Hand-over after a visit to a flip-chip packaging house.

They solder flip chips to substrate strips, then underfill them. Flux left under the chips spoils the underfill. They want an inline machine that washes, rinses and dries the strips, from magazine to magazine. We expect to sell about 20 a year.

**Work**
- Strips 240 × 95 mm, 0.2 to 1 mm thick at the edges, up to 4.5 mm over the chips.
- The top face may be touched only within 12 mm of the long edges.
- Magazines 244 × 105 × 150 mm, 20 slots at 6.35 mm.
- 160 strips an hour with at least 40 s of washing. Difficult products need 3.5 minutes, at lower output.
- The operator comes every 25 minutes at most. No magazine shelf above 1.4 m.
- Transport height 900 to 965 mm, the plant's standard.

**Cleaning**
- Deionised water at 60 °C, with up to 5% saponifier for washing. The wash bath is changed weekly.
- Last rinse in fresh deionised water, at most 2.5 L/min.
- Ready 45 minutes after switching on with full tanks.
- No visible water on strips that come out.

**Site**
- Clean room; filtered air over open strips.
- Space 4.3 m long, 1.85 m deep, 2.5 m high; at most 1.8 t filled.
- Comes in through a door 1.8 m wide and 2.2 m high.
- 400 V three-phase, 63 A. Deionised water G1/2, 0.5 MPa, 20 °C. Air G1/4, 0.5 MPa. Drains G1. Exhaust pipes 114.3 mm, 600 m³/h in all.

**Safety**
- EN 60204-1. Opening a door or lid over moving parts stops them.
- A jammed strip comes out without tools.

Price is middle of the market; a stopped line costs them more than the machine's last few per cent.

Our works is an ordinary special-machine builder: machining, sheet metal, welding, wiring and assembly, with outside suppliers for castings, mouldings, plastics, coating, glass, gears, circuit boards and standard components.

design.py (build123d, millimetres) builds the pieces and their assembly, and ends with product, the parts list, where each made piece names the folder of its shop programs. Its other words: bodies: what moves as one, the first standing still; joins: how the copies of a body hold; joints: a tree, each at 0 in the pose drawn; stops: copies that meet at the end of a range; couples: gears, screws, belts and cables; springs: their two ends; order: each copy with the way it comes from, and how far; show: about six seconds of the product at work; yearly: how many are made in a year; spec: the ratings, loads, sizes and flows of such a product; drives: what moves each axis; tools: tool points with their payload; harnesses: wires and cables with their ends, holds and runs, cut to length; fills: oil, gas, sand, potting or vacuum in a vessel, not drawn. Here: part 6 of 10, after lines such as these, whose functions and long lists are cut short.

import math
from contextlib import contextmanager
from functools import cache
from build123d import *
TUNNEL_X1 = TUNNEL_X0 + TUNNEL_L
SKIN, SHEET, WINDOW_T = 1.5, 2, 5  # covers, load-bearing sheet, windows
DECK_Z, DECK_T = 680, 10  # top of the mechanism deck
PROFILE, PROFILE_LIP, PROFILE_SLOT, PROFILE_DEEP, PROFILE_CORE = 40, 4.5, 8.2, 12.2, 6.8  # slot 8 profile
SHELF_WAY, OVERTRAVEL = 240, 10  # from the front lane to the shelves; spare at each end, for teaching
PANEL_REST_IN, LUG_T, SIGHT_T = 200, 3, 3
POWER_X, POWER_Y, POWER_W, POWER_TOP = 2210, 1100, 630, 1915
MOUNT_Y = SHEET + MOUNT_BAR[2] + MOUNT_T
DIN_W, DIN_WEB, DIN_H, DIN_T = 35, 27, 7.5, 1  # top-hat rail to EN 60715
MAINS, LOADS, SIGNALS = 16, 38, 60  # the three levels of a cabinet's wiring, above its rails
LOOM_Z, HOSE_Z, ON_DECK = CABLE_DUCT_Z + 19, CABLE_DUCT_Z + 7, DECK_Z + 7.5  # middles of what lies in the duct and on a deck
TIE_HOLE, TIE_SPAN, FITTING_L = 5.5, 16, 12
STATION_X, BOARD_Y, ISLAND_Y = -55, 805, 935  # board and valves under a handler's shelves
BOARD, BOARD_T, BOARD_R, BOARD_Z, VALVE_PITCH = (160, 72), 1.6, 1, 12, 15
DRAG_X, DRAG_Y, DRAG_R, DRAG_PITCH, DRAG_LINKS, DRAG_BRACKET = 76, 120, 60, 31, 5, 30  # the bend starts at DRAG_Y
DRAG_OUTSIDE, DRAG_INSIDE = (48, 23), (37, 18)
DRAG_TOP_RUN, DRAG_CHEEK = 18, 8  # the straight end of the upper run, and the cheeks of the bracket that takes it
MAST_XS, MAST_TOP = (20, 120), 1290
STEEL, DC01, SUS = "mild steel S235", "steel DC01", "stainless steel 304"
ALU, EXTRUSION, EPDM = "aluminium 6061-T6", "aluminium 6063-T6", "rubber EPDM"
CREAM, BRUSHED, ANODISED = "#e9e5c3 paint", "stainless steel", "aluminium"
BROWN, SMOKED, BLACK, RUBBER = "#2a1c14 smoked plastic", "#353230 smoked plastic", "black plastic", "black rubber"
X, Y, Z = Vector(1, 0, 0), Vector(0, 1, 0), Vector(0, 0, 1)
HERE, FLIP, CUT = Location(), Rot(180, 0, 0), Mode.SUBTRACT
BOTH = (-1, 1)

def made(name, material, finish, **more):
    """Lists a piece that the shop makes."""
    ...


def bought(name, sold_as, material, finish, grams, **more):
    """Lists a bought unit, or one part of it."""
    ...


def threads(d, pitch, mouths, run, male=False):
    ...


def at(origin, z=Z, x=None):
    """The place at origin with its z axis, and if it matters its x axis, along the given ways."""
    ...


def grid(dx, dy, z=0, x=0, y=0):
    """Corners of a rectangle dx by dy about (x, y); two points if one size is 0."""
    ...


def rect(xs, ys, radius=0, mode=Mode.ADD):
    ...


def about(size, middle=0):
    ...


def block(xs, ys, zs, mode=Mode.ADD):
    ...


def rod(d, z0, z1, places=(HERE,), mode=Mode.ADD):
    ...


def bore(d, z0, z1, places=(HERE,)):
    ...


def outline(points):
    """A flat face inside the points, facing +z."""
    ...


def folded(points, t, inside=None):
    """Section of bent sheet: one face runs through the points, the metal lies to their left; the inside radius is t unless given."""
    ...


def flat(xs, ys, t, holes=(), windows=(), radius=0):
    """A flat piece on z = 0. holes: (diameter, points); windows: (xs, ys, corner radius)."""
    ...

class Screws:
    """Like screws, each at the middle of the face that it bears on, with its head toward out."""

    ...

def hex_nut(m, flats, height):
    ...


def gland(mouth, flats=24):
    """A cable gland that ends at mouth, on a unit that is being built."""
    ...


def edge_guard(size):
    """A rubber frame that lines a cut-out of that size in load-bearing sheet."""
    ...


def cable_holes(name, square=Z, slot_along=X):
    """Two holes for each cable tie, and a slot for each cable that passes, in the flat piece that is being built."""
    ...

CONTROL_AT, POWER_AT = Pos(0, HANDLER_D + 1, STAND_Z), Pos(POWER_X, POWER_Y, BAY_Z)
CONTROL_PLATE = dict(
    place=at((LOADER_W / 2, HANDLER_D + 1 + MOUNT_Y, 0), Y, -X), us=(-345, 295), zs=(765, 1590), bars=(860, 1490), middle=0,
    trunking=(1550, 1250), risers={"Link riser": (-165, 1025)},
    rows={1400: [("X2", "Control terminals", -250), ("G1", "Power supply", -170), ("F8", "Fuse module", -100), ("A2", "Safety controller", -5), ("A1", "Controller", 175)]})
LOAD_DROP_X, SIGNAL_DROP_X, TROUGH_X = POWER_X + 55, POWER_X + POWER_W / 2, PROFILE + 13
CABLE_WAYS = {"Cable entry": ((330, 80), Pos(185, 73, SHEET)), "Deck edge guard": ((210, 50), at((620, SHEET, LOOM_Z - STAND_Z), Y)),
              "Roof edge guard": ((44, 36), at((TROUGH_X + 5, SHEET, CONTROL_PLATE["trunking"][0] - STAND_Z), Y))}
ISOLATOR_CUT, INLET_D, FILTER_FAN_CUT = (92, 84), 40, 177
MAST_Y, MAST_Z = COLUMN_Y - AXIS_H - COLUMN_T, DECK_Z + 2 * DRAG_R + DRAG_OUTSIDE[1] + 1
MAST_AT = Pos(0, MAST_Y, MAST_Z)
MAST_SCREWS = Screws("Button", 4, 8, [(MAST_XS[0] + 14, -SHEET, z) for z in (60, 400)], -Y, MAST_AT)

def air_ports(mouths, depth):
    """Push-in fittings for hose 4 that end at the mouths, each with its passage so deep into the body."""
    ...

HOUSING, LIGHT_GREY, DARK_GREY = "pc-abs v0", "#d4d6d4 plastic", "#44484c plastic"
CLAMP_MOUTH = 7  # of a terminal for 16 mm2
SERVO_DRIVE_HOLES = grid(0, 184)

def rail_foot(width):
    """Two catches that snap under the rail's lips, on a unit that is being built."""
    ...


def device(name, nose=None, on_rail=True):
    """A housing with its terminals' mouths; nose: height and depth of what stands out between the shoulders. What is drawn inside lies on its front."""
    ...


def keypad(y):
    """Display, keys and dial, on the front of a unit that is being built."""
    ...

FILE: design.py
@bought("Inverter", "frequency inverter 2.2 kW, 3 x 400 V, rail mounting, with EMC filter and RS-485", HOUSING, DARK_GREY, 1500)
def make_inverter():
    with BuildPart() as part, device("Inverter", (140, 138)):  # one size for pumps and blowers, each set to its motor's current
        keypad(30)
        with Locations((0, -40)), GridLocations(8, 0, 7, 1):
            block(about(3), about(36), (-4, 0), CUT)
    return part.part


@bought("Belt driver", "speed driver for a brushless gear motor, 230 V, rail mounting", HOUSING, DARK_GREY, 600)
def make_belt_driver():
    with BuildPart() as part, device("Belt driver"):
        keypad(20)
    return part.part


def modules(name, count):
    """A device of several modules side by side, each with a row of lamps."""
    with BuildPart() as part, device(name) as (width, height):
        with GridLocations(width / count, 0, count - 1, 1):
            block(about(0.8), about(height), (-2, 0), CUT)
        with Locations((0, height / 5)), GridLocations(width / count, 8, count, 4):
            bore(3, -1, 0)
    return part.part


@bought("Process station", "remote I/O station, Ethernet, 24 V 4 W: 4 temperature, 4 analogue and 8 digital inputs, 12 outputs, RS-485", HOUSING, LIGHT_GREY, 560)
def make_process_station():
    return modules("Process station", 6)


@bought("Fuse module", "electronic fuse module 24 V, 8 channels, 1 to 6 A, with 0 V bar", HOUSING, LIGHT_GREY, 240)
def make_fuse_module():
    return modules("Fuse module", 2)


@bought("Safety controller", "safety controller 24 V 5 W, PL e, 20 inputs, 8 outputs, 2 relays", HOUSING, "#e8c020 plastic", 620)
def make_safety_controller():
    return modules("Safety controller", 5)


@bought("Controller", "programmable motion controller 24 V 10 W, 3 Ethernet ports, with three I/O modules", HOUSING, DARK_GREY, 950)
def make_controller():
    return modules("Controller", 4)


@bought("Power supply", "rail power supply 230 V to 24 V, 10 A, with fuse", "aluminium and ABS", ANODISED, 850)
def make_power_supply():
    with BuildPart() as part, device("Power supply"), GridLocations(7, 44, 7, 2):
        block(about(3), about(34), (-3, 0), CUT)
    return part.part


@bought("Servo drive", "two-axis servo amplifier 230 V, 200 W and 400 W, Ethernet, safe torque off, brake output", HOUSING, DARK_GREY, 1900)
def make_servo_drive():
    with BuildPart() as part:
        with device("Servo drive", on_rail=False) as (width, height):
            keypad(40)
        add(flat(about(width), about(height + 32), 3, [(5.5, SERVO_DRIVE_HOLES)], radius=4).moved(Pos(0, 0, -DIN_H)))
        block(about(width), about(height), (-DIN_H, 0))
    return part.part


ISOLATOR = "main switch 4-pole, 63 A, 400 V, with earth terminal and detents, lockable, with a trapped key that is free only when off, snap-in for cut-out 92 x 84"
ISOLATOR_MOUTHS = {side: at((0, side * ISOLATOR_CUT[1] / 2, -103), Y * side) for side in BOTH}


def panel_barbs(height, width):
    """Barbs that snap behind a cut-out of that height, on a unit that is being built."""
    with BuildSketch(Plane.YZ) as barbs:
        for side in BOTH:
            add(outline([(side * (height / 2 - 1), -SHEET), (side * (height / 2 + 0.6), -SHEET), (side * (height / 2 - 1), -12)]))
    extrude(barbs.sketch, amount=width / 2, both=True)


@bought("Isolator", ISOLATOR, "pa6", "#e8c020 plastic", 520)
def make_isolator():
    with BuildPart() as body:
        add(flat(about(104), about(104), 8, radius=6))
        block(*(about(size - 0.2) for size in ISOLATOR_CUT), (-118, 0))
        panel_barbs(ISOLATOR_CUT[1], 40)
        with Locations(*ISOLATOR_MOUTHS.values()), GridLocations(16, 0, 5, 1):
            block(about(CLAMP_MOUTH), about(CLAMP_MOUTH), (-12, 0), CUT)
        bore(12.1, -30, 8)
        with Locations((38, -38)):
            rod(17, 8, 14)  # the key's cylinder
            block(about(2), about(8), (-5, 14), CUT)
    return body.part


@bought("Isolator handle", ISOLATOR, "pa6", "#b5281e plastic", 40)
def make_isolator_handle():
    with BuildPart() as handle:
        rod(12, -30, 8)
        rod(66, 8, 16)
        add(flat(about(16), about(74), 22, radius=6).moved(Pos(0, 0, 16)))
        bore(8, -8, 8, [at((0, 22, 28), X)])  # for a padlock
    return handle.part


SUPPLY_D = 22.5


@bought("Inlet gland", "cable gland M40 x 1.5 for cable 19 to 28, black polyamide", "pa6", BLACK, 70, threads=threads(INLET_D, 1.5, [(0, 0, 0)], (0, 0, -15), male=True))
def make_inlet_gland():
    with BuildPart() as part:
        rod(50, 9, 46)
        fillet(part.edges().group_by(Axis.Z)[-1], 9)
        add(hex_nut(SUPPLY_D, 53, 9))
        rod(INLET_D, -15, 0)
        bore(SUPPLY_D, -15, 46)
    return part.part


@bought("Inlet nut", "lock nut M40 x 1.5, polyamide", "pa6", BLACK, 9, threads=threads(INLET_D, 1.5, [(0, 0, 0)], (0, 0, 9.5)))
def make_inlet_nut():
    return hex_nut(INLET_D, 50, 9.5)


FILTER_FAN_LEAD = at((0, 75, -75), Y)


@bought("Cabinet fan", "filter fan for cut-out 177, snap-in, IP54, 105 m3/h, 24 V 12 W, with finger guard", "ABS", LIGHT_GREY, 900)
def make_cabinet_fan():
    with BuildPart() as fan:
        add(flat(about(204), about(204), 12, radius=6))
        block(about(FILTER_FAN_CUT - 0.2), about(FILTER_FAN_CUT - 0.2), (-34, 0))
        block(about(150), about(150), (-95, -34))
        panel_barbs(FILTER_FAN_CUT, 60)
        bore(140, -92, 8)
        rod(56, -92, -50)  # hub
        with GridLocations(0, 10, 1, 11):
            block(about(84), about(6), (-95, -92), CUT)
        with GridLocations(0, 12, 1, 14):
            block(about(170), about(6), (6, 12), CUT)
    return fan.part


CABLE_DROPS = ((LOAD_DROP_X, LOADS, 44), (SIGNAL_DROP_X, SIGNALS, 30))  # of each bundle: x, level, diameter


@bought("Cable entry", "rubber membrane cable entry for cut-out 330 x 80, sheet 2, IP54, pierced to fit", EPDM, RUBBER, 90)
def make_cable_entry():
    size, seat = CABLE_WAYS["Cable entry"]
    middle = (POWER_AT * seat).position
    with BuildPart() as entry:  # keeps the base's damp air out of the cabinet; duct putty fills the gaps between the cables
        add(edge_guard(size))
        add(flat(*map(about, size), SHEET, [(d, [(x - middle.X, POWER_Y + MOUNT_Y + DIN_H + level - middle.Y)]) for x, level, d in CABLE_DROPS], radius=10))
    return entry.part


@bought("Deck edge guard", "rubber edge grommet for cut-out 210 x 50, sheet 2", EPDM, RUBBER, 20)
def make_deck_edge_guard():
    return edge_guard(CABLE_WAYS["Deck edge guard"][0])


@bought("Roof edge guard", "rubber edge grommet for cut-out 44 x 36, sheet 2", EPDM, RUBBER, 5)
def make_roof_edge_guard():
    return edge_guard(CABLE_WAYS["Roof edge guard"][0])


TROUGH, TROUGH_AT = (36, 990, 70), Pos(PROFILE, 140, CONTROL_PLATE["trunking"][0] - 13)


@bought("Cable trough", "self-adhesive cable duct 36 x 70, plain walls, 990 long", "PVC", "#9a9ea0 plastic", 480)
def make_cable_trough():
    """Carries the operator panel's cables along the lintel of the loader's door."""
    with BuildPart() as trough:
        block(*[(0, size) for size in TROUGH])
        block((2, TROUGH[0] - 2), (0, TROUGH[1]), (2, TROUGH[2]), CUT)
        cable_holes("Cable trough", slot_along=Y)
    return trough.part


# ================================================================ air, and the handlers' own electrics
AIR_UNIT_AT, G_QUARTER = at((TUNNEL_X1 + LUG_T, 1320, 600), X), 13.16
AIR_UNIT_SCREWS = Screws("Button", 5, 8, grid(124, 0, 3, -6, 34), frame=AIR_UNIT_AT)
AIR_INLET, AIR_OUTLETS, AIR_UNIT_LEAD = at((46, 0, 26), X), [at((-52, y, -FITTING_L), -Z) for y in about(20)], at((-15, 0, -13), -Z)
STATION_AT = Pos(STATION_X, 0, DECK_Z + DIN_H) * Rot(0, 0, 90)
STATION_RAIL_AT = STATION_AT * Pos(BOARD_Y + 47, 0, -DIN_H)
DRAG_AT = Pos(DRAG_X, DRAG_Y, DECK_Z)
DRAG_END_Y = DRAG_Y + DRAG_LINKS * DRAG_PITCH + DRAG_BRACKET
DRAG_SCREWS = Screws("Countersunk", 3, 10, grid(28, 0, DECK_Z + (DRAG_OUTSIDE[1] - DRAG_INSIDE[1]) / 2, DRAG_X, DRAG_END_Y - DRAG_BRACKET / 2))
VALVES = ("finger", "clamp", "pusher", "queue")
ISLAND_INLET, ISLAND_SOCKET = at((45 + FITTING_L, 0, HOSE_Z - DECK_Z - DIN_H), X), Pos(38, -14, 34)
# The board's sockets for the field: reference, place, the nets on their pins. Those at its edge open sideways.
BOARD_EDGE, BOARD_LINK, LINK_POSTS, POST_D = 10 - BOARD[1] / 2, (-40, 25), 47.1, 3.2  # the link is a 25-way D-sub, IEC 60807-3
BOARD_SOCKETS = {
    "feed": ("J2", (-62, BOARD_EDGE), "A2 A1 B1 B2"),
    "front strip": ("J3", (-41, BOARD_EDGE), "+24V GND STRIP1"),
    "rear strip": ("J4", (-22, BOARD_EDGE), "+24V GND STRIP2"),
    "magazine": ("J5", (-3, BOARD_EDGE), "+24V GND MAGAZINE"),
    "clamp": ("J6", (18, BOARD_EDGE), "+24V CLAMP_IN CLAMP_OUT"),
    "pusher": ("J7", (39, BOARD_EDGE), "+24V PUSHER_IN PUSHER_OUT +24V NO_JAM"),
    "finger": ("J8", (60, BOARD_EDGE), "+24V FINGER_IN FINGER_OUT"),
    "queue": ("J9", (68, 5), "+24V QUEUE_IN QUEUE_OUT"),
    "valves": ("J10", (66, -12), "VM Y1 Y2 Y3 Y4"),
}
BOARD_LINK_NETS = "VIN VMIN VMIN GND GND GND STEP DIR ENABLE Q1 Q2 Q3 Q4 I1 I2 I3 I4 I5 I6 I7 I8 I9 I10 I11 I12"


@bought("Air unit", "air service unit G1/4 on a bracket: filter regulator with gauge, dump valve 24 V 2 W, two outlets for hose 6", "aluminium and ABS", "#c4c8cc plastic", 780,
        threads=threads(G_QUARTER, 1.337, [AIR_INLET.position], (-11, 0, 0)))
def make_air_unit():
    filter_axis, valve_axis = (at((x, 0, 26), Y) for x in (26, -15))
    with BuildPart() as unit:
        add(flat((-76, 64), (-26, 44), 3, radius=4))
        block((-66, 46), about(40), (3, 46))
        for d, y0, y1 in ((36, -82, -20), (10, -94, -82), (30, 20, 68)):  # bowl, its drain, the regulator's knob
            rod(d, y0, y1, [filter_axis])
        rod(40, 46, 62, [(26, 0)])  # gauge
        block(about(22, -15), (20, 56), about(30, 26))  # coil
        rod(16, -52, -20, [valve_axis])  # silencer
        bore(G_QUARTER, -11, 0, [AIR_INLET])  # G1/4 to ISO 228
        bore(8, -102, 0, [AIR_INLET])
        rod(12, -FITTING_L, 0, AIR_OUTLETS)
        bore(6, -FITTING_L - 26, 0, AIR_OUTLETS)
        block(about(6, -52), about(26), about(6, 26), CUT)
        gland(AIR_UNIT_LEAD, 15)
        AIR_UNIT_SCREWS.clear(AIR_UNIT_AT)
    return unit.part


def valve_ports(name):
    return [at(((VALVES.index(name) - 1.5) * VALVE_PITCH, -35 - FITTING_L, z), -Y) for z in (10, 22)]


@bought("Valve island", "valve island for a rail, four 5/2 solenoid valves 24 V 1 W, fittings for hose 4, inlet for hose 6", "aluminium and ABS", "#c4c8cc plastic", 470)
def make_valve_island():
    """The loader has no fingers: its spare valve keeps the plugs that it comes with."""
    with BuildPart() as island:
        block(about(90), about(70), (0, 30))
        rail_foot(90)
        for name in VALVES:
            x = valve_ports(name)[0].position.X
            block(about(VALVE_PITCH - 1, x), about(66), (30, 52))
            rod(5, 52, 53.5, [(x, 20)])  # manual override
            air_ports(valve_ports(name), 35)
        rod(12, -FITTING_L, 0, [ISLAND_INLET])
        bore(6, -FITTING_L - 75, 0, [ISLAND_INLET])
        rod(12, -FITTING_L, 8, [ISLAND_INLET * Pos(20, 0)])  # silencer
        rod(10, -4, 0, [ISLAND_SOCKET])
    return island.part


@made("Handler board", "FR4", "green")
def make_handler_board():
    """Drives the feed motor and the valves, and passes the sensors' signals to the controller."""
    with BuildPart() as board:
        with BuildSketch():
            RectangleRounded(*BOARD, BOARD_R)
            with Locations(BOARD_LINK), GridLocations(LINK_POSTS, 0, 2, 1):
                Circle(POST_D / 2, mode=CUT)
        extrude(amount=BOARD_T)
    return board.part


@bought("Board carrier", "snap-in rail carrier for a circuit board 160 x 72", "pa6", "#2c7c4c plastic", 70)
def make_board_carrier():
    (length, width), top = BOARD, BOARD_Z + BOARD_T
    catch = [(0.1, 0), (2, 0), (2, top + 3), (0.4, top + 3), (-0.6, top), (0.1, top)]
    with BuildPart() as carrier:
        block(about(length + 4), about(width + 4), (0, top))
        block(about(length + 0.2), about(width + 0.2), (BOARD_Z, top), CUT)
        block(about(length - 4), about(width - 4), (3, top), CUT)
        rail_foot(length)
        with BuildSketch(Plane.XZ):
            for side in BOTH:
                add(outline([(side * (length / 2 + x), z) for x, z in catch]))
        extrude(amount=20, both=True)
    return carrier.part


def drag_band(size, mode=Mode.ADD):
    """A band of that width and height along the drag chain's middle line."""
    middle = DRAG_OUTSIDE[1] / 2 + DRAG_R
    with BuildSketch(Plane.YZ) as side:
        with Locations((0, middle)):
            Circle(DRAG_R + size[1] / 2)
            Circle(DRAG_R - size[1] / 2, mode=CUT)
        rect((0, 2 * DRAG_R), (0, 2 * middle), mode=CUT)
        for length, z in ((DRAG_END_Y - DRAG_Y, middle - DRAG_R), (DRAG_TOP_RUN, middle + DRAG_R)):
            rect((0, length), about(size[1], z))
    extrude(side.sketch, amount=size[0] / 2, both=True, mode=mode)


DRAG_CHAIN = "energy chain, inside 18 x 37, bend radius 60, 12 links, with both brackets"
DRAG_END_HOLES = grid(DRAG_OUTSIDE[0] + DRAG_CHEEK, 0, MAST_Z - DECK_Z, y=DRAG_BRACKET / 2)
DRAG_END_SCREWS = Screws("Button", 4, 12, DRAG_END_HOLES, frame=DRAG_AT * Pos(0, 0, SHEET))


@bought("Drag chain bracket", DRAG_CHAIN, "PA6-GF30", BLACK, 25, threads=threads(4, 0.7, DRAG_END_HOLES, Z * -10))
def make_drag_chain_bracket():
    """The chain's moving end: the last link pivots between its cheeks, which have brass inserts."""
    top = MAST_Z - DECK_Z
    floor = top - DRAG_OUTSIDE[1] - 1.1
    with BuildPart() as bracket:
        block(about(DRAG_OUTSIDE[0] + 2 * DRAG_CHEEK), (0, DRAG_BRACKET), (floor - 3, top))
        block(about(DRAG_OUTSIDE[0] + 0.1), (0, DRAG_BRACKET), (floor, top), CUT)
        block(about(DRAG_OUTSIDE[0] + 0.1), (0, OVERTRAVEL + 2), (floor - 3, top), CUT)
        DRAG_END_SCREWS.tap(DRAG_AT)
    return bracket.part


@bought("Drag chain", DRAG_CHAIN, "PA6-GF30", BLACK, 200)
def make_drag_chain():
    middle = DRAG_OUTSIDE[1] / 2 + DRAG_R
    links = [Pos(0, (k + 0.5) * DRAG_PITCH, middle - DRAG_R) for k in range(DRAG_LINKS)] + [Pos(0, 0, middle) * Rot(-15 - 30 * k, 0, 0) * Pos(0, 0, -DRAG_R) for k in range(6)]
    with BuildPart() as chain:
        drag_band(DRAG_OUTSIDE)
        drag_band(DRAG_INSIDE, CUT)
        with Locations(*links):
            block(about(DRAG_INSIDE[0]), about(DRAG_PITCH / 2), about(DRAG_OUTSIDE[1] + 4), CUT)  # between the cross bars
        bore(10, -0.8, 0, [link * at(X * side * DRAG_OUTSIDE[0] / 2, X * side) for link in links for side in BOTH])  # the links' pins
        DRAG_SCREWS.clear(DRAG_AT)
    return chain.part


@made("Cable mast", SUS, BRUSHED)
def make_cable_mast():
    """Its tongue takes the drag chain's moving end; the cables are tied up its web."""
    tongue = DRAG_Y - MAST_Y
    with BuildPart() as mast:
        with BuildSketch(Plane.YZ.offset(MAST_XS[0])):
            add(folded([(tongue, 0), (0, 0), (0, MAST_TOP - MAST_Z)], SHEET))
        extrude(amount=MAST_XS[1] - MAST_XS[0])
        block((0, DRAG_X - DRAG_OUTSIDE[0] / 2 - DRAG_CHEEK - 3), (tongue, 0), (0, 30), CUT)  # a key passes to the table's screws
        MAST_SCREWS.clear(MAST_AT)
        DRAG_END_SCREWS.clear(MAST_AT)
        cable_holes("Cable mast", Y)
        cable_holes("Cable mast tongue")
    return mast.part


# ================================================================ the assembly bench
PLACES, PLACE_OF, BODIES, GROUPS = {}, {}, {"frame": []}, []
JOINS, JOINTS, STOPS, COUPLES, DRIVES, SPRINGS, TOOLS, ORDER = [], [], [], [], [], [], [], []


def numbers(vector):
    return [round(v, 4) + 0.0 for v in vector]


def join(kind, copies, others, count=1):
    """Joins each copy to the nearest of the others."""
    for copy in copies:
        nearest = sorted(others, key=lambda other: (PLACE_OF[other].position - PLACE_OF[copy].position).length)
        JOINS.extend([copy, other, kind] for other in nearest[:count])
    return copies


def weld(copies, others, count=1):
    return join("weld", copies, others, count)
